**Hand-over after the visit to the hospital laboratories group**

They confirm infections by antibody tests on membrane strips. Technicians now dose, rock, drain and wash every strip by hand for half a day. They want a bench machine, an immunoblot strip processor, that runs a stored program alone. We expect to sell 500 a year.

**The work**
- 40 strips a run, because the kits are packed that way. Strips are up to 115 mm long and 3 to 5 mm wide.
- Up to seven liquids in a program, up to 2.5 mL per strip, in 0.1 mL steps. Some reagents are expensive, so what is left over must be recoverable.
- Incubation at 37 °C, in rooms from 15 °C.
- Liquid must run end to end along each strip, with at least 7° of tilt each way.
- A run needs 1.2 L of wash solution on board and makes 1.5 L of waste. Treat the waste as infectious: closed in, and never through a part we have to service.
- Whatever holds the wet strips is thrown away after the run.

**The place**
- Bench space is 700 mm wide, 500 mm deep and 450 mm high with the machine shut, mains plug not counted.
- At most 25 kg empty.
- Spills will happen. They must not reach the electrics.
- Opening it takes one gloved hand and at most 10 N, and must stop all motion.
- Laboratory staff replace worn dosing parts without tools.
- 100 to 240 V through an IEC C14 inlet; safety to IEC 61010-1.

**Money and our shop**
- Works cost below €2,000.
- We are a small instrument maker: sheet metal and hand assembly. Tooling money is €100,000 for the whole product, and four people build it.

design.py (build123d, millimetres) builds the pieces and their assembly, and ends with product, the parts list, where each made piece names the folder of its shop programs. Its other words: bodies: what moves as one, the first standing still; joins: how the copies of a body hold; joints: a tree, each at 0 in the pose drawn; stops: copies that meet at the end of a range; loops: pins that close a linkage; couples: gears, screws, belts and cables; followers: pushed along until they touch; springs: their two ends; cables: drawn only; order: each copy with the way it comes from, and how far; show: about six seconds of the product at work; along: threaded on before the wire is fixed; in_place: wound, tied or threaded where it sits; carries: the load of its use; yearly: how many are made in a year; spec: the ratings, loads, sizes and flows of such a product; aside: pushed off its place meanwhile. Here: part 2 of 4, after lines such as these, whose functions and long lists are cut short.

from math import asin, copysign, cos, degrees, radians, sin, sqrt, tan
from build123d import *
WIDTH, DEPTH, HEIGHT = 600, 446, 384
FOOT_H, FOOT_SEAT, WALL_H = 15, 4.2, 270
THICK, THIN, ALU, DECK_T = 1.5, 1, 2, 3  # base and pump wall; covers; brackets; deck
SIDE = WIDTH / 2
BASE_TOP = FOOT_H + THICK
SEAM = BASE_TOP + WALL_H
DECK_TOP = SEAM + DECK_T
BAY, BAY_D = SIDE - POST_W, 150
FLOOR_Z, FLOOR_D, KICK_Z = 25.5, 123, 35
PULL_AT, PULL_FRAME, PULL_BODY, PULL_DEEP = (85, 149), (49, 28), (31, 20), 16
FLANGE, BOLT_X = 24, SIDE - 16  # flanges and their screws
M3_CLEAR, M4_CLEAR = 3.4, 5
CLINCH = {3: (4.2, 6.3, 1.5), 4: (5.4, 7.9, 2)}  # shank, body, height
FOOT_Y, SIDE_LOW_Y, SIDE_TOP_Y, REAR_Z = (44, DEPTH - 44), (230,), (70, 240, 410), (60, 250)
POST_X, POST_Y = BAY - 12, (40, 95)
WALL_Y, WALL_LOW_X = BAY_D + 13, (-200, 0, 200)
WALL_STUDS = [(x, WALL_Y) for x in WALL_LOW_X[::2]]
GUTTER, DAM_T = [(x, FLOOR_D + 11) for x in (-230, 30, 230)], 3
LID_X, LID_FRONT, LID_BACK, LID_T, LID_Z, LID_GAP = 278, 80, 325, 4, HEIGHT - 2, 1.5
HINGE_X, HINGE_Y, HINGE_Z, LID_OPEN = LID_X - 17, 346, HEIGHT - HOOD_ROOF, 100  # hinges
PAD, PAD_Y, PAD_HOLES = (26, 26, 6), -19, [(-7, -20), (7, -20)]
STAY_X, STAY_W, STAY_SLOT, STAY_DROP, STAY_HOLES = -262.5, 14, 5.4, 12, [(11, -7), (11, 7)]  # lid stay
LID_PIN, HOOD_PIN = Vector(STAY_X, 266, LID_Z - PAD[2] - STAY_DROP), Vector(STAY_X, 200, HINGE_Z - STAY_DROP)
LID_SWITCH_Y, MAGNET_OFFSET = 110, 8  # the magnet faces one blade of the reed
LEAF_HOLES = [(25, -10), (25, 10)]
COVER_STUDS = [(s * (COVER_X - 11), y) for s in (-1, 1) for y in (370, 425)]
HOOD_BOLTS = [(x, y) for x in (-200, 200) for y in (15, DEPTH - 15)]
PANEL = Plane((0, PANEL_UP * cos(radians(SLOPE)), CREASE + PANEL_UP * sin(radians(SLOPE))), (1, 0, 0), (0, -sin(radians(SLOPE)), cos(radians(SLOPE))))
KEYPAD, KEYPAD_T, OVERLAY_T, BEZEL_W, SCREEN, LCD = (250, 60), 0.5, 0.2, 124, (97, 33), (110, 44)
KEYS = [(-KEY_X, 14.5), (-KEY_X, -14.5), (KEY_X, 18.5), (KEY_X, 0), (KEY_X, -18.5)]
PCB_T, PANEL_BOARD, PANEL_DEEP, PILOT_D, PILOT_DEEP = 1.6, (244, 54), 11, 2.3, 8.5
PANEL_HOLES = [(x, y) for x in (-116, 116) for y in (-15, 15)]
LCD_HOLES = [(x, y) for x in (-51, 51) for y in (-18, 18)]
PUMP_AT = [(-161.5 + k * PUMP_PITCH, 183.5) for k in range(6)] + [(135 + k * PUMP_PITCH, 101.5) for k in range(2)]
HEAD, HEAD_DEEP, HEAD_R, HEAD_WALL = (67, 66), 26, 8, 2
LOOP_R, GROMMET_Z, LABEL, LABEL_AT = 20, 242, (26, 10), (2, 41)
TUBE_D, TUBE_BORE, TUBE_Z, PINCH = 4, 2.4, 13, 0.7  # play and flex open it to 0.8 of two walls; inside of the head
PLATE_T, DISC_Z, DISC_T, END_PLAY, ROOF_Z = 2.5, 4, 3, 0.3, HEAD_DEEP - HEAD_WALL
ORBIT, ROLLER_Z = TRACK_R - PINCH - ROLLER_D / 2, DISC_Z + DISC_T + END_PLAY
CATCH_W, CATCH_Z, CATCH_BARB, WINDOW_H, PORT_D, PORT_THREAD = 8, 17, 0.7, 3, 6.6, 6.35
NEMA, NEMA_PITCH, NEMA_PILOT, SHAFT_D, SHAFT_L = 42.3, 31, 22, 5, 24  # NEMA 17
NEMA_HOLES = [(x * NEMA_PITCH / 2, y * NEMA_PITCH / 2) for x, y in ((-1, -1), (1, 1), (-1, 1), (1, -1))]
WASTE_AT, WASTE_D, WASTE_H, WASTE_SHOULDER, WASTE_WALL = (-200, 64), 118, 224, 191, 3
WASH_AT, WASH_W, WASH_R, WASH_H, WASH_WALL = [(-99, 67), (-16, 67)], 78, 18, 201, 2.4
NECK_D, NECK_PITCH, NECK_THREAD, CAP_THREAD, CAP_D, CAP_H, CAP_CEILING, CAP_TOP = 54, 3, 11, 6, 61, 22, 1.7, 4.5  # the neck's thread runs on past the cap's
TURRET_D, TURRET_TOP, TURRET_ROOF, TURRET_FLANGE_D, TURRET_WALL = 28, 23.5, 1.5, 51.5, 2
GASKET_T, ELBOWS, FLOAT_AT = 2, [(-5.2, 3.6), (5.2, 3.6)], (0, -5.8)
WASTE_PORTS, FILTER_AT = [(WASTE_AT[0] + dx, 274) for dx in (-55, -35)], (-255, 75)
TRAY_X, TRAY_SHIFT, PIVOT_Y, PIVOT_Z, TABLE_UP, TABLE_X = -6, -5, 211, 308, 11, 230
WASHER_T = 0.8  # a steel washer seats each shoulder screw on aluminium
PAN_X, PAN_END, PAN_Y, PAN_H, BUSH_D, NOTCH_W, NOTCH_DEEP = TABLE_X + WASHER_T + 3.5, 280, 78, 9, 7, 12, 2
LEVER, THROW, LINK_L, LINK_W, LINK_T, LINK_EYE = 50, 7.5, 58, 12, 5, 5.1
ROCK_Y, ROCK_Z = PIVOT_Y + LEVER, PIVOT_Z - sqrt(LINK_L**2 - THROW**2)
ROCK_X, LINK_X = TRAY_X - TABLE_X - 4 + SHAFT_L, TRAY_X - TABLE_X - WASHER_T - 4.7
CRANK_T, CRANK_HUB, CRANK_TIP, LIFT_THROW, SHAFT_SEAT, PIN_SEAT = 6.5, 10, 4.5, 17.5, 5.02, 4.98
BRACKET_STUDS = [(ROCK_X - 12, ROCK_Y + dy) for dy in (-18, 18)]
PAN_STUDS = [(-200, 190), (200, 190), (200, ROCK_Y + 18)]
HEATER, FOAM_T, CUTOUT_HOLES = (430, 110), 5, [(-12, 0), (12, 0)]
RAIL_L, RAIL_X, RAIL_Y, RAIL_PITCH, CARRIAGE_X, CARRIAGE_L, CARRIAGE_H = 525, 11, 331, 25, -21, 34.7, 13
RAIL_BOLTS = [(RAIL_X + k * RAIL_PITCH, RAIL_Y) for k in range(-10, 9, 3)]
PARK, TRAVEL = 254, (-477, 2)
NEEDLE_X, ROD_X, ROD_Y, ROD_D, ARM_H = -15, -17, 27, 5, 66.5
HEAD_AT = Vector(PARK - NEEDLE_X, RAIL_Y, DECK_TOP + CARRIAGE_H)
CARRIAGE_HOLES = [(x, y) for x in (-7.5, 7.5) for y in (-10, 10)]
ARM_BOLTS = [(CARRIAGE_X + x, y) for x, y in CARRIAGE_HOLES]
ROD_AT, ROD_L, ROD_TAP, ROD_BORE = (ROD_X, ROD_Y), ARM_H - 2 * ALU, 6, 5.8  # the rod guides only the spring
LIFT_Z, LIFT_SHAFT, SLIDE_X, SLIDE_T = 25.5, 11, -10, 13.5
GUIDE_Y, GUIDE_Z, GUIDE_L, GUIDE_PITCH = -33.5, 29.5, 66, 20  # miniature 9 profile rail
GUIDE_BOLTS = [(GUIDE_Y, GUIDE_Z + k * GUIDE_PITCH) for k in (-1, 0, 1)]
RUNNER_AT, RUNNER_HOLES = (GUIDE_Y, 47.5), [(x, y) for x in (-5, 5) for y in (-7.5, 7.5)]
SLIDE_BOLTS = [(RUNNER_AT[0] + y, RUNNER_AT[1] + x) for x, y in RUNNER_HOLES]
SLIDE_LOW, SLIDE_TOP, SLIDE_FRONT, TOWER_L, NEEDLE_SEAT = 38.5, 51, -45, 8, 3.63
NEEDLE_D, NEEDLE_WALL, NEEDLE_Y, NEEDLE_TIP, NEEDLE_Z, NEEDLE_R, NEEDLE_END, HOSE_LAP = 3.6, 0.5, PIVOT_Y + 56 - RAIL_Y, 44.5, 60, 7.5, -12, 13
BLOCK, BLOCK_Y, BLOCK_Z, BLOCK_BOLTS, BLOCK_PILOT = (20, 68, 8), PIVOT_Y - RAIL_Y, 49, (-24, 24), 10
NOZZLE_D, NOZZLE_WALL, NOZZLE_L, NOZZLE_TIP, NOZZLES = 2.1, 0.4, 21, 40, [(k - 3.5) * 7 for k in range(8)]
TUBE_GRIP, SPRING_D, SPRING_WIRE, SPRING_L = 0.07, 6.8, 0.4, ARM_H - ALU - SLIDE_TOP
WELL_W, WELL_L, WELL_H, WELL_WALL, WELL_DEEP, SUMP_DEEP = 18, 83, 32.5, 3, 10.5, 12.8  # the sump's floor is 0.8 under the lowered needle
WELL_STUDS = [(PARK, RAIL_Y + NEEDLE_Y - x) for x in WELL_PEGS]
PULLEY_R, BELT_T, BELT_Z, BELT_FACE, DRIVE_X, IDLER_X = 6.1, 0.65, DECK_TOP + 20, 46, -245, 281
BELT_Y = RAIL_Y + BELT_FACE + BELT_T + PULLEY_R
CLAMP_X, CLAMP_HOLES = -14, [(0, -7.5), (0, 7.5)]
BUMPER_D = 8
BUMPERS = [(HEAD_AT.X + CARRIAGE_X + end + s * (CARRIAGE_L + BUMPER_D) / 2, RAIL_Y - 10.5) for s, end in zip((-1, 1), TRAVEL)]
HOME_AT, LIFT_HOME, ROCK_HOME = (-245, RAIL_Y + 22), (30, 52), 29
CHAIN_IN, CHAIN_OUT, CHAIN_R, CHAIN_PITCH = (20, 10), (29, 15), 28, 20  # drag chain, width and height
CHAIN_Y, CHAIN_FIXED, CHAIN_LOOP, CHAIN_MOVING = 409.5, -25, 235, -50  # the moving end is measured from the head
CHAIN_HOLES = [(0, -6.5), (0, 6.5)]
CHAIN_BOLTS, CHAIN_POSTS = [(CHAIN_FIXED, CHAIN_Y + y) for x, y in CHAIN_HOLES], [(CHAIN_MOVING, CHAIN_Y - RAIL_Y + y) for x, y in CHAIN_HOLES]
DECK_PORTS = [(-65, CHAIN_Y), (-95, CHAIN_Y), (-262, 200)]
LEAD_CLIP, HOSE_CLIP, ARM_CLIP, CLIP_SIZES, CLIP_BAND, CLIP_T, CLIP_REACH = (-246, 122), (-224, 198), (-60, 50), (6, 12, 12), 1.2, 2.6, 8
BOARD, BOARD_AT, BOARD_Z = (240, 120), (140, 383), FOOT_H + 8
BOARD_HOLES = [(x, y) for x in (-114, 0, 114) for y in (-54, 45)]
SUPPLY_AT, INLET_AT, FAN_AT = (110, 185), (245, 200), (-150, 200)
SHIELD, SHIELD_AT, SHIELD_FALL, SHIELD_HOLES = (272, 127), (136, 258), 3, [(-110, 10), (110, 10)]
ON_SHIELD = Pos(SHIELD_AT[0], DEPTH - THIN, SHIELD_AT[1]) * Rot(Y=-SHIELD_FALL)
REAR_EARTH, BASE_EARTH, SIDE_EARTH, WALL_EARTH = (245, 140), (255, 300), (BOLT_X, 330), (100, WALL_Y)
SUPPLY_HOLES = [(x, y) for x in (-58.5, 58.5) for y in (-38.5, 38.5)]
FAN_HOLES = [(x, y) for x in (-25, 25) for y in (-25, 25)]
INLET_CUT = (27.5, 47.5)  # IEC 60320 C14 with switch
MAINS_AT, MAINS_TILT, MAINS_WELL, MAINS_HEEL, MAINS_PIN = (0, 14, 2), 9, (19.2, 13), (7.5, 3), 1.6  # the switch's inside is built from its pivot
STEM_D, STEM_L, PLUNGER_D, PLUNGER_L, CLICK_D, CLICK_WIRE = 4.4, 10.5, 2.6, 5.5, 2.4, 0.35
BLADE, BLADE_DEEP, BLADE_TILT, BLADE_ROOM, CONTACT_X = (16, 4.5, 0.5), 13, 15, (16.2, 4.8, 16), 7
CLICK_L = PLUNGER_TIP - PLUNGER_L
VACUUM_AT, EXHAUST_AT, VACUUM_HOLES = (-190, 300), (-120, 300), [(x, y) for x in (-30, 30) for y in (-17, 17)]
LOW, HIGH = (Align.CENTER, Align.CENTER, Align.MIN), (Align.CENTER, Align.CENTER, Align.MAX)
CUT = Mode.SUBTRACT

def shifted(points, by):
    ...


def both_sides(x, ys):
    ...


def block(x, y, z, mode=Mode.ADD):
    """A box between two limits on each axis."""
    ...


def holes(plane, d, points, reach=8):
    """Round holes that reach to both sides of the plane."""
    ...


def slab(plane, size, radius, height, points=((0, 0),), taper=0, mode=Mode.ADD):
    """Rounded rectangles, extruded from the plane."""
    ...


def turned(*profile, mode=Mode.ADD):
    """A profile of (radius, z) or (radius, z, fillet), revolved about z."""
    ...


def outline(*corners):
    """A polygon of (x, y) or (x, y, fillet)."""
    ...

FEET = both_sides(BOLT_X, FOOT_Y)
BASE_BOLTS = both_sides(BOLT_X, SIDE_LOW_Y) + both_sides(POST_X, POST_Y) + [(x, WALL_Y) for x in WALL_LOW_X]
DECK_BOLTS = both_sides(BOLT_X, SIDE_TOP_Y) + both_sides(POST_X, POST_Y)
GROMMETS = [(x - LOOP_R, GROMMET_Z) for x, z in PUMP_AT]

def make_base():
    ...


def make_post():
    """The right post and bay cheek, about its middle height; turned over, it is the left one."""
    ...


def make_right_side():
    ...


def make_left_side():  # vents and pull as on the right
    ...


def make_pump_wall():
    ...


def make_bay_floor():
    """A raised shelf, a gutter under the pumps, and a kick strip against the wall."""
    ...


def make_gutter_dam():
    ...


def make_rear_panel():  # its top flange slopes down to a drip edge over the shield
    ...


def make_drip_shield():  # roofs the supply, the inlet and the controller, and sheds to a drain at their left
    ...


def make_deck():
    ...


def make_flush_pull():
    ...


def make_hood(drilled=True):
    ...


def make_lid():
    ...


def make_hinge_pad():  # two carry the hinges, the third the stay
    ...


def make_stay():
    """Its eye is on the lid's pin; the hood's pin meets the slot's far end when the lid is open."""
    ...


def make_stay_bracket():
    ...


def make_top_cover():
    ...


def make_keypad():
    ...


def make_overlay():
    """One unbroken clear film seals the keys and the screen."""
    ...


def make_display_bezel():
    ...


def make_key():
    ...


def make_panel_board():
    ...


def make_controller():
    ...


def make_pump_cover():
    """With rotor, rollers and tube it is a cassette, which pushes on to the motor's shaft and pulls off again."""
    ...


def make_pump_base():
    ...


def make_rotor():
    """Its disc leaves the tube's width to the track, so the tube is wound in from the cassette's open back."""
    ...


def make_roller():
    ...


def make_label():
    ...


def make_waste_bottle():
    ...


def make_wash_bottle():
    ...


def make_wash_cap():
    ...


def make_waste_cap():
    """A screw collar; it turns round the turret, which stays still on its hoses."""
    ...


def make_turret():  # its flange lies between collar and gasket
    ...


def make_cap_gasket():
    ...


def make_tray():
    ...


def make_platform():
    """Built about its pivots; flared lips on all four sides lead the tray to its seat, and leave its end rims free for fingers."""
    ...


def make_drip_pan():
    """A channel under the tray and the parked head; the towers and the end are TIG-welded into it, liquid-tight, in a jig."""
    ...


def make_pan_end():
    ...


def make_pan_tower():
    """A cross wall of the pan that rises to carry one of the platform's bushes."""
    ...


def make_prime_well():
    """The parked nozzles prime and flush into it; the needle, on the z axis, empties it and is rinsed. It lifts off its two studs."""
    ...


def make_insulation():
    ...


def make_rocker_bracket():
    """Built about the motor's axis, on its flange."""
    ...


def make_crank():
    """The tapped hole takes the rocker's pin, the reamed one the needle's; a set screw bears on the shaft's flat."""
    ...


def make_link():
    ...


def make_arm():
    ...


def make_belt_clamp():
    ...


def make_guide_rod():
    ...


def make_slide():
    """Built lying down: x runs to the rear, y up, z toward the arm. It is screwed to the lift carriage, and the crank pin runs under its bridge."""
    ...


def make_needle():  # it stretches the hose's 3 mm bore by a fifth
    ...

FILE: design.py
def make_nozzle_block():
    """Its top lies on z = 0, its face against the arm on x = 0."""
    with BuildPart() as holder:
        slab(Plane.XY, BLOCK[:2], 2, -BLOCK[2], [(-BLOCK[0] / 2, 0)])
        holes(Plane.XY, NOZZLE_D - TUBE_GRIP, [(NEEDLE_X, y) for y in NOZZLES], BLOCK[2])
        holes(Plane.YZ, PILOT_D, [(y, -BLOCK[2] / 2) for y in BLOCK_BOLTS], BLOCK_PILOT)
    return holder.part


def sleeve(d, bore, length):
    with BuildPart() as tube:
        turned((bore / 2, 0), (d / 2, 0), (d / 2, length), (bore / 2, length))
    return tube.part


def make_nozzle():  # knurled where the block grips it
    return sleeve(NOZZLE_D, NOZZLE_D - 2 * NOZZLE_WALL, NOZZLE_L)


def make_spring():
    return sleeve(SPRING_D, SPRING_D - 2 * SPRING_WIRE, SPRING_L)


# ---------------------------------------------------------------- bought parts

def revolved(*profile):
    with BuildPart() as part:
        turned(*profile)
    return part.part


def screw(d, length, *head, key=0):
    """A shank below z = 0, a head's profile above it, and a hexagon socket, or a cross recess if there is no key."""
    top = head[-1][1]
    with BuildPart() as part:
        turned((0, -length), (d / 2 - 0.12 * d, -length), (d / 2, 0.12 * d - length), (d / 2, 0), *head, (0, top))
        with BuildSketch(Plane.XY.offset(top)):
            if key:
                RegularPolygon(key / 2, 6, major_radius=False)
            else:
                Rectangle(0.9 * d, 0.2 * d)
                Rectangle(0.2 * d, 0.9 * d)
        extrude(amount=-0.35 * d, mode=CUT)
    return part.part


def button_screw(d, length):
    return screw(d, length, (0.95 * d, 0), (0.95 * d, 0.08 * d), (0.78 * d, 0.36 * d), (0.42 * d, 0.55 * d), key={3: 2, 4: 2.5}[d])


def tapping_screw(d, length):
    return screw(d, length, (0.95 * d, 0), (0.95 * d, 0.48 * d), (0.62 * d, 0.83 * d))


def shoulder_screw(length):
    return screw(4, 8, (2.5, 0), (2.5, length), (4.5, length), (4.5, length + 4), key=2.5)


def hexagon(flats, d, height):
    with BuildPart() as nut:
        with BuildSketch():
            RegularPolygon(flats / 2, 6, major_radius=False)
            Circle(d / 2, mode=CUT)
        extrude(amount=height)
    return nut.part


def clinch_nut(d):
    shank, body, height = CLINCH[d]
    return revolved((d / 2, -0.9), (shank / 2, -0.9), (shank / 2, 0), (body / 2, 0), (body / 2, height), (d / 2, height))


def make_insert(d, length):
    return revolved((d / 2, 0), (d / 2 + 0.5, 0), (d / 2 + 0.5, -length), (d / 2, -length))


def pin(d, length):
    return revolved((0, 0), (d / 2, 0), (d / 2, length - 0.12 * d), (0.38 * d, length), (0, length))


def grommet(hole, bore, t, rim, lip):
    r = 0.4 * lip
    return revolved((bore / 2, lip), (rim / 2, lip, r), (rim / 2, 0, r), (hole / 2, 0), (hole / 2, -t), (rim / 2, -t, r), (rim / 2, -t - lip, r), (bore / 2, -t - lip))


def p_clip(d):
    """The bundle runs along y above the origin."""
    t, screw_x = CLIP_BAND, d / 2 + CLIP_REACH
    r, z, bend, upper, end = d / 2 + t / 2, d / 2 + t, 1 + t / 2, CLIP_T - t / 2, screw_x + 5
    fall = asin((z - upper - bend) / (r + bend))
    knee = (r + bend) * cos(fall)
    with BuildPart() as clip:
        with BuildLine(Plane.XZ):
            Line((end, t / 2), (0, t / 2))
            CenterArc((0, z), r, -90, -270 - degrees(fall))
            CenterArc((knee, upper + bend), bend, 180 - degrees(fall), 90 + degrees(fall))
            Line((knee, upper), (end, upper))
        with BuildSketch(Plane.YZ.offset(end)), Locations((0, t / 2)):
            Rectangle(10, t)
        sweep()
        holes(Plane.XY, 4.4, [(screw_x, 0)])
        fillet(clip.edges().filter_by(Axis.Z).group_by(Axis.X)[-1], 4)
    return clip.part


def make_drag_chain():  # links drawn as one band with windows
    """It lies on z = 0 with its loop about x = 0."""
    middle, ends = CHAIN_R + CHAIN_OUT[1] / 2, (CHAIN_FIXED - CHAIN_LOOP, HEAD_AT.X + TRAVEL[1] + CHAIN_MOVING + CHAIN_PITCH + 0.5 - CHAIN_LOOP)
    with BuildPart() as chain:
        for (width, height), mode in ((CHAIN_OUT, Mode.ADD), (CHAIN_IN, CUT)):
            with BuildLine(Plane.XZ) as path:
                Line((ends[0] - 10, middle - CHAIN_R), (0, middle - CHAIN_R))
                CenterArc((0, middle), CHAIN_R, -90, 180)
                Line((0, middle + CHAIN_R), (ends[1] - 10, middle + CHAIN_R))
            with BuildSketch(Plane.YZ.offset(ends[0] - 10)) as section, Locations((0, middle - CHAIN_R)):
                Rectangle(width, height)
            sweep(section.sketch, path.line, mode=mode)
        for x in range(ends[0], 0, CHAIN_PITCH):
            block((x - 6, x + 6), (-CHAIN_IN[0] / 2, CHAIN_IN[0] / 2), (CHAIN_OUT[1] / 2, CHAIN_OUT[1]), CUT)
        holes(Plane.XY, 3.5, shifted(CHAIN_HOLES, (ends[0], 0)))
    return chain.part


def make_chain_bracket():
    with BuildPart() as bracket:
        Box(CHAIN_PITCH, *CHAIN_OUT, align=LOW)
        block((-CHAIN_PITCH, CHAIN_PITCH), (-CHAIN_IN[0] / 2, CHAIN_IN[0] / 2), (2.5, CHAIN_OUT[1]), CUT)
        holes(Plane.XY, 3.5, CHAIN_HOLES)
    return bracket.part


def make_cable_tie():
    with BuildPart() as tie:
        add(sleeve(6.7, 4.7, 2.5))
        block((-6.4, -2.8), (-2.5, 2.5), (-1.1, 3.6))
    return tie.part


def make_lid_switch():
    with BuildPart() as switch:
        Box(6, 23, 6, align=HIGH)
    return switch.part


def make_stepper(length):
    with BuildPart() as motor:
        Box(NEMA, NEMA, length, align=HIGH)
        chamfer(motor.edges().filter_by(Axis.Z), 4.5)
        Cylinder(NEMA_PILOT / 2, 2, align=LOW)
        holes(Plane.XY, SHAFT_D + 0.2, [(0, 0)], 7)
        holes(Plane.XY, 3, NEMA_HOLES, 4.5)
    return motor.part


def make_shaft(length):
    with BuildPart() as shaft:
        turned((0, -6.8), (SHAFT_D / 2, -6.8), (SHAFT_D / 2, length - 0.3), (SHAFT_D / 2 - 0.3, length), (0, length))
        block((-3, 3), (2, 3), (max(length - 15, 3), length), CUT)
    return shaft.part


def make_pump_tube():
    top = HEAD[1] / 2 - 6.5
    with BuildPart() as tube:
        with BuildLine():
            Line((-LOOP_R, top), (-LOOP_R, 0))
            ThreePointArc((-LOOP_R, 0), (0, -LOOP_R), (LOOP_R, 0))
            Line((LOOP_R, 0), (LOOP_R, top))
        with BuildSketch(Plane.XZ.offset(-top)), Locations((-LOOP_R, 0)):
            Circle(TUBE_D / 2)
            Circle(TUBE_BORE / 2, mode=CUT)
        sweep()
    return tube.part


def make_pump_port():  # ISO 80369-7 female luer with lock lugs
    return revolved((0.9, -12), (1.15, -12), (1.4, -9), (1.25, -9), (1.25, -6), (PORT_THREAD / 2, -6), (PORT_THREAD / 2, 0), (3.9, 0), (3.9, 0.8), (3.35, 0.8),
                    (3.35, 5.3), (3.9, 5.3), (3.9, 6.5), (2.15, 6.5), (1.91, -1.5), (0.9, -1.5))


def make_luer_barb():  # ISO 80369-7 male luer lock
    return revolved((0.6, 1), (1.995, 1), (2.22, 8.5), (3.92, 8.5), (3.92, 3.1), (5.5, 3.1), (5.5, 10.5, 0.8), (2.2, 10.5), (2, 14), (0.9, 14), (1, 17), (0.8, 19), (0.6, 19))


def elbow(stem, bore, height, barb_d, reach):
    """A turned stem, and a barb along y at a height."""
    with BuildPart() as fitting:
        turned(*stem)
        with Locations(Location((0, 0, height), (-90, 0, 0))):
            Cylinder(0.44 * barb_d, reach - barb_d, align=LOW)
            with Locations((0, 0, reach)):
                Cone(barb_d / 2, 0.4 * barb_d, barb_d, align=HIGH)
            Cylinder(0.3 * barb_d, reach, align=LOW, mode=CUT)
        turned((0, -20), (bore / 2, -20), (bore / 2, height + bore / 2), (0, height + bore / 2), mode=CUT)
    return fitting.part


def make_waste_elbow():
    return elbow([(0, -12), (1.9, -12), (2.4, -8), (2, -8), (2, -4), (2.25, -3), (2.25, 1.5), (3.5, 1.5), (3.5, 8.5), (0, 8.5)], 2.8, 5, 3.8, 14)


def make_inlet_elbow():  # a luer has no headroom under the upper row, so the lower pumps' inlets have a forward barb
    return elbow([(0, -12), (1.15, -12), (1.4, -9), (1.25, -9), (1.25, -6), (PORT_THREAD / 2, -6), (PORT_THREAD / 2, 0), (3.9, 0), (3.9, 0.8), (3.35, 0.8), (3.35, 6.5), (0, 6.5)], 1.8, 4.2, 2, 10)


def make_bulkhead():  # barbs of its spigots left off
    return revolved((1.5, -18), (2.5, -18), (2.5, -8), (4, -8), (4, 0), (6.5, 0), (6.5, 3), (2.5, 3), (2.5, 13), (1.5, 13))


def make_relief_valve():
    with BuildPart() as valve:
        turned((0, 0), (4, 0), (4, 10), (7, 10), (7, 24), (2.5, 24), (2.5, 34), (0, 34))
        with Locations(Location((0, 0, 17), (90, 0, 0))):
            Cylinder(5, 20, align=LOW)
        turned((0, 0), (2.45, 0), (2.45, 9), (1.5, 9), (1.5, 34), (0, 34), mode=CUT)
    return valve.part


def make_float_switch():
    return revolved((0, 5), (3, 5), (3, -TURRET_ROOF), (5, -TURRET_ROOF), (5, -7), (4, -7), (4, -48), (9, -48, 2), (9, -66, 2), (4, -66), (4, -72), (0, -72))


def make_hinge_leaf():
    with BuildPart() as leaf:
        with Locations(Rotation(0, 90, 0)):
            Cylinder(3.5, 24)
        block((-12, 12), (-27, 0), (-3.5, LID_Z - PAD[2] - HINGE_Z))
        holes(Plane.YZ, 4.05, [(0, 0)], 12)
        with BuildSketch(), Locations(*PAD_HOLES):
            SlotCenterToCenter(2, M3_CLEAR)
        extrude(amount=-4, mode=CUT)
    return leaf.part


def make_hinge_shaft():
    with BuildPart() as shaft:
        with Locations(Location((2, 0, 0), (0, 90, 0))):
            Cylinder(2, 29)
        with Locations(*[Location((x, 0, 0), (0, 90, 0)) for x in (-12.6, 12.6)]):
            Cylinder(3, 1)
        block((13, 21), (-2, 2), (-2.5, 0))
        block((19, 31), (-15, 15), (-2.5, 0))
        holes(Plane.XY, M3_CLEAR, LEAF_HOLES)
    return shaft.part


def make_switch_body():
    with BuildPart() as body:
        Box(12, 12, 3.5, align=LOW)
        holes(Plane.XY.offset(3.5), 6.9, [(0, 0)], 2)
    return body.part


def make_switch_button():
    with BuildPart() as button:
        turned((0, 1.8), (3.4, 1.8), (3.4, 4.3), (0, 4.3))
        block((-1.9, 1.9), (-1.9, 1.9), (4.3, 7.3))
    return button.part


def make_display():
    with BuildPart() as display:
        Box(*LCD, PANEL_DEEP - KEYPAD_T - 0.2, align=LOW)
        holes(Plane.XY, 3, LCD_HOLES, 6)
    return display.part


def make_rail(length, width, height, pitch, sunk):
    with BuildPart() as rail:
        Box(length, width, height, align=LOW)
        for s in (-1, 1):
            block((-length, length), (s * (width / 2 - 1), s * width), (height - 4, height - 2), CUT)
        with Locations((0, 0, height)), GridLocations(pitch, 1, length // pitch, 1):
            CounterBoreHole(1.75, 3, sunk)
    return rail.part


def make_carriage(length, width, low, top, rail_w, rail_h, bolts, deep):
    with BuildPart() as carriage:
        block((-length / 2, length / 2), (-width / 2, width / 2), (low, top))
        block((-length, length), (-rail_w / 2 - 0.05, rail_w / 2 + 0.05), (0, rail_h + 0.05), CUT)
        for s in (-1, 1):
            block((-length / 2, length / 2), (s * (rail_w / 2 - 0.95), s * width / 2), (rail_h - 3.95, rail_h - 2.05))
        holes(Plane.XY.offset(top), 3, bolts, deep)
    return carriage.part


def make_pulley():  # teeth and the second set screw left off
    with BuildPart() as pulley:
        turned((2.5, 0), (8, 0), (8, 8), (PULLEY_R, 8), (PULLEY_R, 15), (8, 15), (8, 16), (2.5, 16))
        holes(Plane.XZ.offset(-8), 3, [(0, 3.5)])
    return pulley.part


def make_idler():
    return revolved((2.53, -4.7), (8, -4.7), (8, -3.5), (PULLEY_R, -3.5), (PULLEY_R, 3.5), (8, 3.5), (8, 4.7), (2.53, 4.7))


def make_belt():  # teeth left off
    with BuildPart() as belt:
        with BuildSketch():
            SlotCenterToCenter(IDLER_X - DRIVE_X, 2 * (PULLEY_R + BELT_T))
            SlotCenterToCenter(IDLER_X - DRIVE_X, 2 * PULLEY_R, mode=CUT)
        extrude(amount=3, both=True)
    return belt.part


def make_sensor():
    with BuildPart() as sensor:
        block((-5, 15), (-4, 4), (0, 6))
        holes(Plane.XY, 3.2, [(0, 0)])
    return sensor.part


def make_heater():
    with BuildPart() as heater:
        slab(Plane.XY, HEATER, 4, 1)
        slab(Plane.XY, (38, 24), 4, 1, mode=CUT)
    return heater.part


def make_cutout():
    with BuildPart() as cutout:
        slab(Plane.XY, (32, 20), 7, 2)
        Cylinder(7.5, 11, align=LOW)
        for y in (-4, 4):
            block((-3.15, 3.15), (y - 0.4, y + 0.4), (11, 20))
        holes(Plane.XY, M3_CLEAR, CUTOUT_HOLES)
    return cutout.part


def make_supply():
    with BuildPart() as supply:
        Box(159, 97, 30, align=LOW)
        block((62.5, 80), (-49, 49), (14, 30), CUT)
        holes(Plane.XY, 3, SUPPLY_HOLES, 3)
    return supply.part


def make_inlet():
    with BuildPart() as inlet:
        slab(Plane.XY, (31, 51.5), 2, 3)
        slab(Plane.XY, (INLET_CUT[0] - 0.2, INLET_CUT[1] - 0.2), 2, -24)
        with BuildSketch(Plane.XZ):
            x = INLET_CUT[0] / 2
            outline((x - 0.5, -THIN), (x + 0.5, -THIN), (x - 0.5, -8))
            mirror(about=Plane.YZ)
        extrude(amount=4, both=True)
        with BuildSketch(Plane.XY.offset(3)):
            outline((-12.3, -21.8), (12.3, -21.8), (12.3, -10.2), (7.3, -5.2), (-7.3, -5.2), (-12.3, -10.2))
        extrude(amount=-16.5, mode=CUT)
        for x, y in ((-7, -15.5), (7, -15.5), (0, -11.5)):
            block((x - 1, x + 1), (y - 2, y + 2), (-14, 1.5))
            block((x - 0.4, x + 0.4), (y - 2.4, y + 2.4), (-32, -24))
        pivot, (heel, under) = Plane(MAINS_AT), MAINS_HEEL
        floor = heel * sin(radians(MAINS_TILT)) + under * cos(radians(MAINS_TILT))  # it stops the rocker both ways
        with Locations(pivot.offset(-floor)):
            Box(*MAINS_WELL, 2 * floor, align=LOW, mode=CUT)
        with Locations(pivot):
            Box(*BLADE_ROOM, align=HIGH, mode=CUT)
            with GridLocations(1, MAINS_WELL[1], 1, 2):
                Cylinder(MAINS_PIN / 2, 3, rotation=(90, 0, 0))
        with BuildSketch(pivot.offset(-BLADE_DEEP).rotated((90, 0, 0))):  # fulcrum, contact, rest and their links are one with the frame
            end, low, seat = BLADE_ROOM[0] / 2, BLADE_DEEP - BLADE_ROOM[2], -CONTACT_X * tan(radians(BLADE_TILT))
            outline((0, 0), (-1, low), (1, low))
            outline((CONTACT_X, seat), (2 * CONTACT_X - end, low), (end, low))
            mirror(about=Plane.YZ)
        extrude(amount=BLADE_ROOM[1] / 2, both=True)
    return inlet.part


def make_earth_tag():
    with BuildPart() as tag:
        turned((2.15, 0), (4.5, 0), (4.5, 1.6), (2.15, 1.6))
        block((-14, -4), (-2, 2), (0, 1.6))
    return tag.part


def make_mains_rocker():
    heel, under = MAINS_HEEL
    with BuildPart() as rocker:
        with BuildSketch(Plane.XZ):
            outline((-8.8, 3.2), (0, 1.8), (8.8, 3.2), (heel, -under), (-heel, -under))
        extrude(amount=6.45, both=True)
        Cylinder(STEM_D / 2, STEM_L, align=HIGH)
        Cylinder(PLUNGER_D / 2 + 0.05, STEM_L, align=HIGH, mode=CUT)
        with GridLocations(1, MAINS_WELL[1], 1, 2):
            Cylinder(MAINS_PIN / 2 + 0.05, 3.4, rotation=(90, 0, 0), mode=CUT)
    return rocker.part


def make_mains_plunger():
    with BuildPart() as plunger, Locations((0, 0, PLUNGER_D / 2)):
        Cylinder(PLUNGER_D / 2, PLUNGER_L - PLUNGER_D / 2, align=LOW)
        Sphere(PLUNGER_D / 2)
    return plunger.part


def make_mains_spring():
    return sleeve(CLICK_D, CLICK_D - 2 * CLICK_WIRE, CLICK_L)


def make_mains_blade():  # the switch's two poles are drawn as one
    with BuildPart() as blade:
        Box(*BLADE, align=LOW)
    return blade.part


def make_fan_frame():
    with BuildPart() as frame:
        slab(Plane.XY, (60, 60), 4, 25)
        holes(Plane.XY, 57, [(0, 0)], 25)
        turned((0, 0), (15.5, 0), (15.5, 3), (1.5, 3), (1.5, 20), (0, 20))
        with PolarLocations(22, 3):
            Box(15, 3, 3, align=LOW)
        holes(Plane.XY, 4.3, FAN_HOLES, 25)
    return frame.part


def make_fan_rotor():
    with BuildPart() as rotor:
        turned((1.55, 3.2), (15.5, 3.2), (15.5, 23), (0, 23), (0, 20.2), (1.55, 20.2))
        with PolarLocations(21, 7), Locations(Location((0, 0, 13), (40, 0, 0))):
            Box(12.5, 1, 16)
    return rotor.part


def make_vacuum_pump():  # barbs of its spigots left off
    with BuildPart() as pump:
        with Locations(*VACUUM_HOLES):
            Cylinder(6, 10, align=LOW)
        block((-40, 40), (-24, 24), (10, 14))
        block((0, 40), (-20, 20), (14, 70))
        with Locations(Location((-25, 0, 32), (0, 90, 0))):
            Cylinder(16, 50)
        with Locations((10, 0, 70), (32, 0, 70)):
            Cylinder(2.5, 12, align=LOW)
        holes(Plane.XY.offset(82), 3, [(10, 0), (32, 0)], 20)
        block((8, 34), (-3, 3), (58, 64), CUT)
        holes(Plane.XY, 4, VACUUM_HOLES)
    return pump.part


def make_filter():
    return revolved((2.45, 0), (4, 0), (4, 14), (16, 16), (16, 22), (2.2, 24), (1.7, 36), (1.1, 36), (1.1, 9), (2.45, 9))


# ---------------------------------------------------------------- places

UP, DOWN, LEFT, RIGHT, FRONT, BACK = (0, 0, 1), (0, 0, -1), (-1, 0, 0), (1, 0, 0), (0, -1, 0), (0, 1, 0)


def at(point, way=UP, x=None):
    return Location(Plane(point, x or (BACK if way[0] else RIGHT), way))


def level(points, z, way=UP):
    return [at((x, y, z), way) for x, y in points]


def upright(points, y, way):
    return [at((x, y, z), way) for x, z in points]


PUMPS = upright(PUMP_AT, BAY_D, FRONT)
ROLLERS = [pump * Rot(Z=90 + 120 * k) * Pos(ORBIT, 0, ROLLER_Z) for pump in PUMPS for k in range(3)]
OUTLETS, INLETS = ([pump * at((x, HEAD[1] / 2 - 0.2, TUBE_Z), BACK) for pump in PUMPS] for x in (-LOOP_R, LOOP_R))
ROCKER, DRIVE = at((ROCK_X, ROCK_Y, ROCK_Z), LEFT, DOWN), at((DRIVE_X, BELT_Y, SEAM))
ON_HEAD, TABLE, PAN = Location(HEAD_AT), Pos(TRAY_X, PIVOT_Y, PIVOT_Z), Pos(TRAY_X, PIVOT_Y, DECK_TOP)
CHAIN_END = ON_HEAD * at((CHAIN_MOVING, CHAIN_Y - RAIL_Y, ARM_H - 8), DOWN)
LIFT = ON_HEAD * at((ALU, 0, LIFT_Z), LEFT)
MOTORS = [pump * Pos(Z=-THICK) for pump in PUMPS] + [ROCKER, DRIVE]
CRANKS = [ROCKER * Pos(Z=SHAFT_L - CRANK_T), LIFT * Pos(Z=LIFT_SHAFT - CRANK_T)]
PULLEY = at((DRIVE_X, BELT_Y, BELT_Z - 11.5))
CLAMP = at((HEAD_AT.X + CLAMP_X, BELT_Y - PULLEY_R - 0.1, BELT_Z), BACK)
SENSORS = [at((*HOME_AT, DECK_TOP)), ROCKER * Pos(ROCK_HOME, 0, ALU) * Rot(Z=180), ON_HEAD * at((0, *LIFT_HOME), LEFT, DOWN)]
HINGES = [Pos(s * HINGE_X, HINGE_Y, HINGE_Z) for s in (-1, 1)]
HINGE_SHAFTS = [HINGES[0] * Rot(Z=180), HINGES[1]]
STAY_BRACKETS = [Pos(LID_PIN + (5.5, 0, STAY_DROP)), Pos(HOOD_PIN + (-9.5, 0, STAY_DROP)) * Rot(Z=180)]
STAY_SEATS = [p * at((0, 0, -STAY_DROP), LEFT) for p in STAY_BRACKETS]
PADS = [p * Pos(Z=LID_Z - PAD[2] - HINGE_Z) for p in HINGES] + [STAY_BRACKETS[0] * Pos(STAY_HOLES[0][0] + PAD_HOLES[0][1], 0) * Rot(Z=90)]
HOOD_INSERTS = level(HOOD_BOLTS, DECK_TOP, DOWN)
ROOF_INSERTS = [p * q for p in HINGE_SHAFTS for q in level(LEAF_HOLES, 0, DOWN)] + [STAY_BRACKETS[1] * q for q in level(STAY_HOLES, 0, DOWN)]
LID_SWITCHES = [Pos(s * (LID_X - 4), LID_SWITCH_Y, HINGE_Z) for s in (1, -1)]  # each blocks the step lines by its own circuit
ON_PANEL = Location(PANEL)
WASTE_RIM = Pos(*WASTE_AT, FLOOR_Z + WASTE_H)
WASH_RIMS = level(WASH_AT, FLOOR_Z + WASH_H)
TABLE_SEATS = [TABLE * at((s * TABLE_X, y, 0), (s, 0, 0)) for s, y in ((-1, 0), (1, 0), (-1, LEVER))]
CRANK_SEAT = CRANKS[0] * Pos(0, -THROW, CRANK_T)
UNDER_TABLE = TABLE * at((0, 0, TABLE_UP - ALU), DOWN)
INLET, = upright([INLET_AT], DEPTH, BACK)
INLET *= Rot(Z=180)
MAINS_ROCKER, MAINS_BLADE = (INLET * Pos(*MAINS_AT) * p for p in (Rot(Y=-MAINS_TILT), Pos(Z=-BLADE_DEEP) * Rot(Y=BLADE_TILT)))
FAN, SUPPLY = upright([FAN_AT, SUPPLY_AT], DEPTH - THIN, FRONT)
VACUUM = Pos(*VACUUM_AT, BASE_TOP)
BULKHEAD, = upright([FILTER_AT], BAY_D, FRONT)
CLIP_SEATS = [at((*LEAD_CLIP, DECK_TOP)), at((*HOSE_CLIP, SEAM), DOWN), ON_HEAD * at((ALU, *ARM_CLIP), RIGHT, DOWN)]
CLIPS = [p * Pos(X=-d / 2 - CLIP_REACH) for d, p in zip(CLIP_SIZES, CLIP_SEATS)]

# Earth studs: the place on the inner face of each sheet, and the sheet's thickness
EARTHS = {
    "Rear panel-1": (upright([REAR_EARTH], DEPTH - THIN, FRONT)[0], THIN), "Base-1": (at((*BASE_EARTH, BASE_TOP)), THICK), "Deck-1": (at((*BASE_EARTH, SEAM), DOWN), DECK_T),
    "Pump wall-1": (at((*WALL_EARTH, BASE_TOP + THICK)), THICK),
    **{side: (at((s * SIDE_EARTH[0], SIDE_EARTH[1], BASE_TOP + THIN), UP, (s, 0, 0)), THIN) for side, s in (("Left side-1", -1), ("Right side-1", 1))}}
# M4 clinch nuts, by the sheet that carries them
CHASSIS_NUTS = {
    **{side: level([(s * BOLT_X, y) for y in FOOT_Y + SIDE_LOW_Y], BASE_TOP + THIN) + level([(s * BOLT_X, y) for y in SIDE_TOP_Y], SEAM - THIN, DOWN)
       + upright([(s * BOLT_X, z) for z in REAR_Z], DEPTH - 2 * THIN, FRONT) for side, s in (("Left side-1", -1), ("Right side-1", 1))},
    **{post: level([(s * POST_X, y) for y in POST_Y], BASE_TOP + THIN) + level([(s * POST_X, y) for y in POST_Y], SEAM - THIN, DOWN) for post, s in (("Post-1", -1), ("Post-2", 1))},
    "Pump wall-1": level([(x, WALL_Y) for x in WALL_LOW_X], BASE_TOP + THICK)}
# M3 clinch nuts and studs, likewise
SMALL_NUTS = {
    "Deck-1": level(RAIL_BOLTS + BUMPERS + CHAIN_BOLTS + [HOME_AT], SEAM, DOWN),
    "Rocker bracket-1": [ROCKER * at((ROCK_HOME, 0, 0), DOWN)],
    "Drip shield-1": [ON_SHIELD * p for p in upright(SHIELD_HOLES, -THIN, FRONT)],
    "Arm-1": [ON_HEAD * at((ALU, *p), RIGHT) for p in (LIFT_HOME, *GUIDE_BOLTS)] + upright(shifted(CLAMP_HOLES, (HEAD_AT.X + CLAMP_X, BELT_Z)), RAIL_Y + BELT_FACE - ALU, FRONT)}
STUDS = {
    "Drip pan-1": level(PAN_STUDS + BRACKET_STUDS, DECK_TOP + ALU, DOWN) + level(WELL_STUDS, DECK_TOP),
    "Platform-1": [UNDER_TABLE * Pos(x, y, -ALU) for x, y in CUTOUT_HOLES]}
PAINTED_STUDS = {"Top cover-1": level(COVER_STUDS, HEIGHT, DOWN)}
EARTH_STUDS = {name: [p * Pos(Z=-t)] for name, (p, t) in EARTHS.items()}
CLIP_STUDS = {"Deck-1": [p * Pos(Z=-DECK_T) for p in CLIP_SEATS[:2]], "Arm-1": [CLIP_SEATS[2] * Pos(Z=-ALU)]}
GUTTER_STUDS, DECK_STUDS = {"Bay floor-1": level(GUTTER, BASE_TOP + THIN, DOWN)}, {"Deck-1": level(WALL_STUDS, DECK_TOP, DOWN)}
STANDOFFS = {"Base-1": level(shifted(BOARD_HOLES, BOARD_AT), FOOT_H), "Arm-1": [ON_HEAD * p for p in level(CHAIN_POSTS, ARM_H, DOWN)]}

if __name__ == "__main__":
    m3x3, m3x5, m3x6, m3x8, m3x12, m3x16, m4x8, m4x10 = (button_screw(*size) for size in ((3, 3), (3, 5), (3, 6), (3, 8), (3, 12), (3, 16), (4, 8), (4, 10)))
    tapping, fan_screw, rail_screw = tapping_screw(2.9, 9.5), tapping_screw(4.8, 9.5), screw(3, 8, (2.75, 0), (2.75, 3), key=2.5)
    m3_nut, m4_nut, lock_nut, stud = hexagon(5.5, 3, 4), hexagon(7, 4, 3.2), hexagon(7, 4, 5), pin(3, 12)
    clinch = {d: clinch_nut(d) for d in CLINCH}
    short_pin, long_pin = shoulder_screw(6), shoulder_screw(10)
    post, pull, pad, key, crank, nozzle = make_post(), make_flush_pull(), make_hinge_pad(), make_key(), make_crank(), make_nozzle()

    cover, pump_base, rotor, roller, label = make_pump_cover(), make_pump_base(), make_rotor(), make_roller(), make_label()
    tube, port, barb, motor, shaft = make_pump_tube(), make_pump_port(), make_luer_barb(), make_stepper(34), make_shaft(SHAFT_L)
    bottle, cap, gasket, waste_elbow, inlet_elbow = make_wash_bottle(), make_wash_cap(), make_cap_gasket(), make_waste_elbow(), make_inlet_elbow()
    sensor, dam, tower, hose_clip, short_stud = make_sensor(), make_gutter_dam(), make_pan_tower(), p_clip(CLIP_SIZES[1]), pin(3, 8)
    leaf, hinge_shaft, switch, button = make_hinge_leaf(), make_hinge_shaft(), make_switch_body(), make_switch_button()
    foot = revolved((2.15, 0), (10, 0), (8.5, -FOOT_H, 1.5), (4.5, -FOOT_H), (4.5, -FOOT_SEAT), (2.15, -FOOT_SEAT))
    bush = revolved((2.53, 1), (5.5, 1), (5.5, 0), (BUSH_D / 2, 0), (BUSH_D / 2, -4), (2.53, -4))
    small_grommet, waste_grommet, deck_grommet = grommet(6, 4, THICK, 9, 1.5), grommet(8, 5, THICK, 12, 1.8), grommet(20, 15, DECK_T, 25, 2)
    m3_insert, m4_insert = make_insert(3, 4), make_insert(4, 8)
    set_screw = revolved((0, -6), (1.15, -6), (1.5, -5.6), (1.5, 0), (0.8, 0), (0.8, -2), (0, -2))
    m4_stud, tag, stay_bracket = pin(4, 12), make_earth_tag(), make_stay_bracket()
    m3_washer, m4_washer, port_nut = sleeve(7, 3.2, 0.5), sleeve(9, 4.3, WASHER_T), hexagon(8, PORT_THREAD, 3)
    standoff, bumper = sleeve(CLINCH[3][0], 3, BOARD_Z - FOOT_H), sleeve(BUMPER_D, 3.2, 6)
    lid_switch, lid_magnet = make_lid_switch(), revolved((0, 0), (3, 0), (3, 3), (0, 3))
    assembly = Compound(children=[
        Location() * make_base(),  # Base-1
        *[p * foot for p in level(FEET, FOOT_H)],  # Foot
        *[p * m4x10 for p in level(FEET, FOOT_H - FOOT_SEAT, DOWN)],  # Foot screw
        *[Pos(Z=BASE_TOP + WALL_H / 2) * Rot(Y=a) * post for a in (180, 0)],  # Post
        Location() * make_left_side(),  # Left side-1
        Location() * make_right_side(),  # Right side-1
        *[at((s * SIDE, *PULL_AT), (s, 0, 0)) * pull for s in (-1, 1)],  # Flush pull
        Location() * make_pump_wall(),  # Pump wall-1
        Location() * make_bay_floor(),  # Bay floor-1
        *[at((s * (BAY - 1), (FLOOR_D + BAY_D - 1.2) / 2, (FLOOR_Z + BASE_TOP + THIN) / 2), (-s, 0, 0)) * dam for s in (-1, 1)],  # Gutter dam
        *[p * short_stud for p in GUTTER_STUDS["Bay floor-1"]],  # Gutter stud
        *[p * m3_nut for p in level(GUTTER, FOOT_H, DOWN)],  # Gutter nut
        Location() * make_rear_panel(),  # Rear panel-1
        ON_SHIELD * make_drip_shield(),  # Drip shield-1
        *[ON_SHIELD * p * m3x6 for p in upright(SHIELD_HOLES, THIN, BACK)],  # Shield screw
        Location() * make_deck(),  # Deck-1
        *[p * clinch[4] for places in CHASSIS_NUTS.values() for p in places],  # Chassis nut
        *[p * clinch[3] for places in SMALL_NUTS.values() for p in places],  # Clinch nut
        *[p * stud for places in STUDS.values() for p in places],  # Stud
        *[p * stud for p in PAINTED_STUDS["Top cover-1"]],  # Cover stud
        *[p * m4x8 for p in level(BASE_BOLTS, FOOT_H, DOWN)],  # Base screw
        *[p * m4x8 for p in level(DECK_BOLTS, DECK_TOP)],  # Deck screw
        *[p * m4_stud for p in DECK_STUDS["Deck-1"]],  # Wall stud
        *[p * lock_nut for p in level(WALL_STUDS, SEAM - THICK, DOWN)],  # Wall nut
        *[p * m4x8 for p in upright(both_sides(BOLT_X, REAR_Z), DEPTH, BACK)],  # Rear screw
        *[p * small_grommet for p in upright(GROMMETS, BAY_D, FRONT)],  # Hose grommet
        *[p * waste_grommet for p in upright(WASTE_PORTS, BAY_D, FRONT)],  # Waste grommet
        *[p * deck_grommet for p in level(DECK_PORTS, DECK_TOP)],  # Deck grommet
        Location() * make_hood(),  # Hood-1
        *[p * m4_insert for p in HOOD_INSERTS],  # Hood insert
        *[p * m4x8 for p in level(HOOD_BOLTS, SEAM, DOWN)],  # Hood screw
        Location() * make_top_cover(),  # Top cover-1
        *[p * m3_washer for p in level(COVER_STUDS, HINGE_Z, DOWN)],  # Cover washer
        *[p * m3_nut for p in level(COVER_STUDS, HINGE_Z - 0.5, DOWN)],  # Cover nut
        Pos(Z=LID_Z) * make_lid(),  # Lid-1
        *[p * pad for p in PADS],  # Hinge pad
        *[p * q * m3_insert for p in PADS for q in level(PAD_HOLES, 0, DOWN)],  # Pad insert
        *[p * leaf for p in HINGES],  # Hinge leaf
        *[p * hinge_shaft for p in HINGE_SHAFTS],  # Hinge shaft
        *[p * m3_insert for p in ROOF_INSERTS],  # Hinge insert
        *[p * Pos(Z=2.5) * m3x6 for p in ROOF_INSERTS[:4]],  # Hinge screw
        *[p * q * m3x6 for p in HINGES for q in level(PAD_HOLES, -3.5, DOWN)],  # Pad screw
        *[p * stay_bracket for p in STAY_BRACKETS],  # Stay bracket
        *[p * q * m3x5 for p in STAY_BRACKETS for q in level(STAY_HOLES, -ALU, DOWN)],  # Bracket screw
        at(LID_PIN + (ALU / 2, 0, 0), LEFT, HOOD_PIN - LID_PIN) * make_stay(),  # Stay-1
        STAY_SEATS[0] * Pos(Z=WASHER_T) * short_pin,  # Stay pivot-1
        STAY_SEATS[1] * Pos(Z=WASHER_T) * long_pin,  # Stay stop-1
        *[Pos(s * (LID_X - 13), LID_SWITCH_Y + MAGNET_OFFSET, LID_Z - 3) * lid_magnet for s in (1, -1)],  # Lid magnet
        *[p * lid_switch for p in LID_SWITCHES],  # Lid switch
        ON_PANEL * Pos(Z=-KEYPAD_T) * make_keypad(),  # Keypad-1
        ON_PANEL * make_overlay(),  # Overlay-1
        ON_PANEL * Pos(Z=OVERLAY_T) * make_display_bezel(),  # Display bezel-1
        ON_PANEL * Pos(Z=-PANEL_DEEP - PCB_T) * make_panel_board(),  # Panel board-1
        ON_PANEL * Pos(Z=-PANEL_DEEP) * make_display(),  # Display-1
        *[ON_PANEL * p * m3x6 for p in level(LCD_HOLES, -PANEL_DEEP - PCB_T, DOWN)],  # Display screw
        *[ON_PANEL * p * switch for p in level(KEYS, -PANEL_DEEP)],  # Key switch
        *[ON_PANEL * p * button for p in level(KEYS, -PANEL_DEEP)],  # Switch button
        *[ON_PANEL * p * key for p in level(KEYS, 0)],  # Key
        *[ON_PANEL * p * tapping for p in level(PANEL_HOLES, -PANEL_DEEP - PCB_T, DOWN)],  # Panel screw
        *[p * motor for p in MOTORS],  # Stepper
        *[p * shaft for p in MOTORS],  # Stepper shaft
        *[p * pump_base for p in PUMPS],  # Pump base
        *[p * q * m3x8 for p in PUMPS for q in level(NEMA_HOLES[:2], PLATE_T)],  # Pump screw
        *[p * rotor for p in PUMPS],  # Rotor
        *[p * roller for p in ROLLERS],  # Roller
        *[p * cover for p in PUMPS],  # Pump cover
        *[p * Pos(Z=TUBE_Z) * tube for p in PUMPS],  # Pump tube
        *[p * port for p in OUTLETS + INLETS[:6]],  # Pump port
        *[p * Rot(Z=180) * inlet_elbow for p in INLETS[6:]],  # Inlet elbow
        *[p * at((0, 0, -HEAD_WALL - 0.06), DOWN) * port_nut for p in OUTLETS + INLETS],  # Port nut
        *[p * barb for p in OUTLETS],  # Luer barb
        *[p * Pos(*LABEL_AT) * label for p in PUMPS],  # Label
        Pos(*WASTE_AT, FLOOR_Z) * make_waste_bottle(),  # Waste bottle-1
        WASTE_RIM * make_waste_cap(),  # Waste cap-1
        WASTE_RIM * make_turret(),  # Turret-1
        *[WASTE_RIM * p * small_grommet for p in level(ELBOWS, TURRET_TOP)],  # Elbow seal
        *[WASTE_RIM * p * waste_elbow for p in level(ELBOWS, TURRET_TOP)],  # Elbow
        WASTE_RIM * at((*ELBOWS[0], TURRET_TOP - 4), DOWN) * sleeve(6, 4, 32),  # Dip tube-1
        WASTE_RIM * Pos(*FLOAT_AT, TURRET_TOP) * make_float_switch(),  # Float switch-1
        WASTE_RIM * Pos(*FLOAT_AT, TURRET_TOP) * hexagon(10, 6, 4),  # Float nut-1
        *[p * Rot(Z=45) * bottle for p in level(WASH_AT, FLOOR_Z)],  # Wash bottle
        *[p * cap for p in WASH_RIMS],  # Wash cap
        *[p * Pos(Z=CAP_CEILING - GASKET_T) * gasket for p in WASH_RIMS + [WASTE_RIM]],  # Cap gasket
        PAN * make_drip_pan(),  # Drip pan-1
        *[PAN * at((x, 0, 0), RIGHT) * tower for x in (-PAN_X, PAN_X - ALU)],  # Pan tower
        PAN * at((PAN_END - ALU, 0, 0), RIGHT) * make_pan_end(),  # Pan end-1
        at((PARK, RAIL_Y + NEEDLE_Y, DECK_TOP + ALU + WELL_H), UP, FRONT) * make_prime_well(),  # Prime well-1
        *[p * m3_nut for p in level(PAN_STUDS, SEAM, DOWN) + level(BRACKET_STUDS, SEAM - ALU, DOWN)],  # Pan nut
        *[TABLE * at((s * (PAN_X - ALU), 0, 0), (-s, 0, 0)) * bush for s in (-1, 1)],  # Bush
        TABLE * make_platform(),  # Platform-1
        *[p * Pos(Z=WASHER_T) * short_pin for p in TABLE_SEATS[:2]],  # Pivot screw
        TABLE_SEATS[2] * Pos(Z=WASHER_T) * long_pin,  # Link screw-1
        *[p * m4_washer for p in TABLE_SEATS + STAY_SEATS + [CRANK_SEAT]],  # Seat washer
        *[p * at((0, 0, -ALU), DOWN) * lock_nut for p in TABLE_SEATS + STAY_SEATS],  # Lock nut
        UNDER_TABLE * make_heater(),  # Heater-1
        UNDER_TABLE * Pos(Z=1) * make_insulation(),  # Insulation-1
        UNDER_TABLE * make_cutout(),  # Thermal cut-out-1
        *[UNDER_TABLE * p * m3_nut for p in level(CUTOUT_HOLES, 2)],  # Cut-out nut
        TABLE * Pos(0, TRAY_SHIFT, TABLE_UP) * make_tray(),  # Tray-1
        Pos(ROCK_X, ROCK_Y, ROCK_Z) * make_rocker_bracket(),  # Rocker bracket-1
        *[p * q * m3x6 for p, t in ((ROCKER, ALU), (DRIVE, DECK_T), (LIFT, ALU)) for q in level(NEMA_HOLES, t)],  # Motor screw
        *[p * crank for p in CRANKS],  # Crank
        *[p * at((0, 8, z), BACK) * set_screw for p, z in ((CRANKS[0], CRANK_T / 2), (CRANKS[1], CRANK_T / 2), (PULLEY, 3.5))],  # Set screw
        CRANK_SEAT * Pos(Z=WASHER_T) * short_pin,  # Crank screw-1
        CRANK_SEAT * Pos(Z=WASHER_T + 0.7) * Rot(Z=180 - degrees(asin(THROW / LINK_L))) * make_link(),  # Link-1
        Pos(RAIL_X, RAIL_Y, DECK_TOP) * make_rail(RAIL_L, 12, 8, RAIL_PITCH, 4.5),  # Rail-1
        Pos(HEAD_AT.X + CARRIAGE_X, RAIL_Y, DECK_TOP) * make_carriage(CARRIAGE_L, 27, 3, CARRIAGE_H, 12, 8, CARRIAGE_HOLES, 3.5),  # Carriage-1
        *[p * rail_screw for p in level(RAIL_BOLTS, DECK_TOP + 3.5)],  # Rail screw
        *[p * bumper for p in level(BUMPERS, DECK_TOP)],  # Bumper
        *[p * m3x12 for p in level(BUMPERS, DECK_TOP + 6)],  # Bumper screw
        *[p * sensor for p in SENSORS],  # Home sensor
        *[p * Pos(Z=6) * m3x12 for p in SENSORS],  # Sensor screw
        PULLEY * make_pulley(),  # Pulley-1
        Pos(IDLER_X, BELT_Y, SEAM) * pin(4, 8),  # Idler stud-1
        Pos(IDLER_X, BELT_Y, DECK_TOP) * hexagon(7, 4, 15),  # Idler post-1
        Pos(IDLER_X, BELT_Y, BELT_Z - 5) * long_pin,  # Idler screw-1
        Pos(IDLER_X, BELT_Y, BELT_Z) * make_idler(),  # Idler-1
        Pos((IDLER_X + DRIVE_X) / 2, BELT_Y, BELT_Z) * make_belt(),  # Belt-1
        CLAMP * make_belt_clamp(),  # Belt clamp-1
        *[CLAMP * p * m3x8 for p in level(CLAMP_HOLES, ALU)],  # Clamp screw
        ON_HEAD * make_arm(),  # Arm-1
        *[ON_HEAD * p * m3x5 for p in level(ARM_BOLTS, ALU)],  # Arm screw
        ON_HEAD * at((0, GUIDE_Y, GUIDE_Z), LEFT, UP) * make_rail(GUIDE_L, 9, 6.5, GUIDE_PITCH, 3.5),  # Lift rail-1
        ON_HEAD * at((0, *RUNNER_AT), LEFT, UP) * make_carriage(28.9, 20, 2, -SLIDE_X, 9, 6.5, RUNNER_HOLES, 3),  # Lift carriage-1
        *[ON_HEAD * at((-3, *p), LEFT) * rail_screw for p in GUIDE_BOLTS],  # Lift rail screw
        ON_HEAD * Pos(*ROD_AT, ALU) * make_guide_rod(),  # Guide rod-1
        *[ON_HEAD * p * m3x6 for p in (at((*ROD_AT, ARM_H)), at((*ROD_AT, 0), DOWN))],  # Rod screw
        ON_HEAD * Pos(*ROD_AT, SLIDE_TOP) * make_spring(),  # Spring-1
        ON_HEAD * at((SLIDE_X, 0, 0), RIGHT) * make_slide(),  # Slide-1
        *[ON_HEAD * at((SLIDE_X - SLIDE_T, *p), LEFT) * m3x16 for p in SLIDE_BOLTS],  # Slide screw
        ON_HEAD * Pos(X=NEEDLE_X) * make_needle(),  # Needle-1
        ON_HEAD * at((NEEDLE_X, NEEDLE_END, NEEDLE_Z), FRONT) * sleeve(5, 3, HOSE_LAP),  # Hose end-1
        ON_HEAD * at((NEEDLE_X, NEEDLE_END - 3, NEEDLE_Z), FRONT) * make_cable_tie(),  # Hose tie-1
        ON_HEAD * at((NEEDLE_X - NEEDLE_D / 2 - 6, SLIDE_FRONT + TOWER_L / 2, NEEDLE_Z), LEFT) * set_screw,  # Needle screw-1
        LIFT * make_stepper(20),  # Lift motor-1
        LIFT * make_shaft(LIFT_SHAFT),  # Lift shaft-1
        CRANKS[1] * Pos(Y=-LIFT_THROW) * pin(5, 20),  # Crank pin-1
        ON_HEAD * Pos(0, BLOCK_Y, BLOCK_Z + BLOCK[2] / 2) * make_nozzle_block(),  # Nozzle block-1
        *[ON_HEAD * at((ALU, BLOCK_Y + y, BLOCK_Z), RIGHT) * tapping for y in BLOCK_BOLTS],  # Block screw
        *[ON_HEAD * Pos(NEEDLE_X, BLOCK_Y + y, NOZZLE_TIP) * nozzle for y in NOZZLES],  # Nozzle
        Pos(CHAIN_LOOP, CHAIN_Y, DECK_TOP) * make_drag_chain(),  # Drag chain-1
        CHAIN_END * make_chain_bracket(),  # Chain bracket-1
        *[p * m3x8 for p in level(CHAIN_BOLTS, DECK_TOP + 2.5) + [CHAIN_END * q for q in level(CHAIN_HOLES, 2.5)]],  # Chain screw
        *[p * m4_stud for places in CLIP_STUDS.values() for p in places],  # Clip stud
        CLIPS[0] * p_clip(CLIP_SIZES[0]),  # Lead clip-1
        *[p * hose_clip for p in CLIPS[1:]],  # Hose clip
        *[p * Pos(Z=CLIP_T) * m4_washer for p in CLIP_SEATS],  # Clip washer
        *[p * Pos(Z=CLIP_T + WASHER_T) * lock_nut for p in CLIP_SEATS],  # Clip nut
        Pos(*BOARD_AT, BOARD_Z) * make_controller(),  # Controller-1
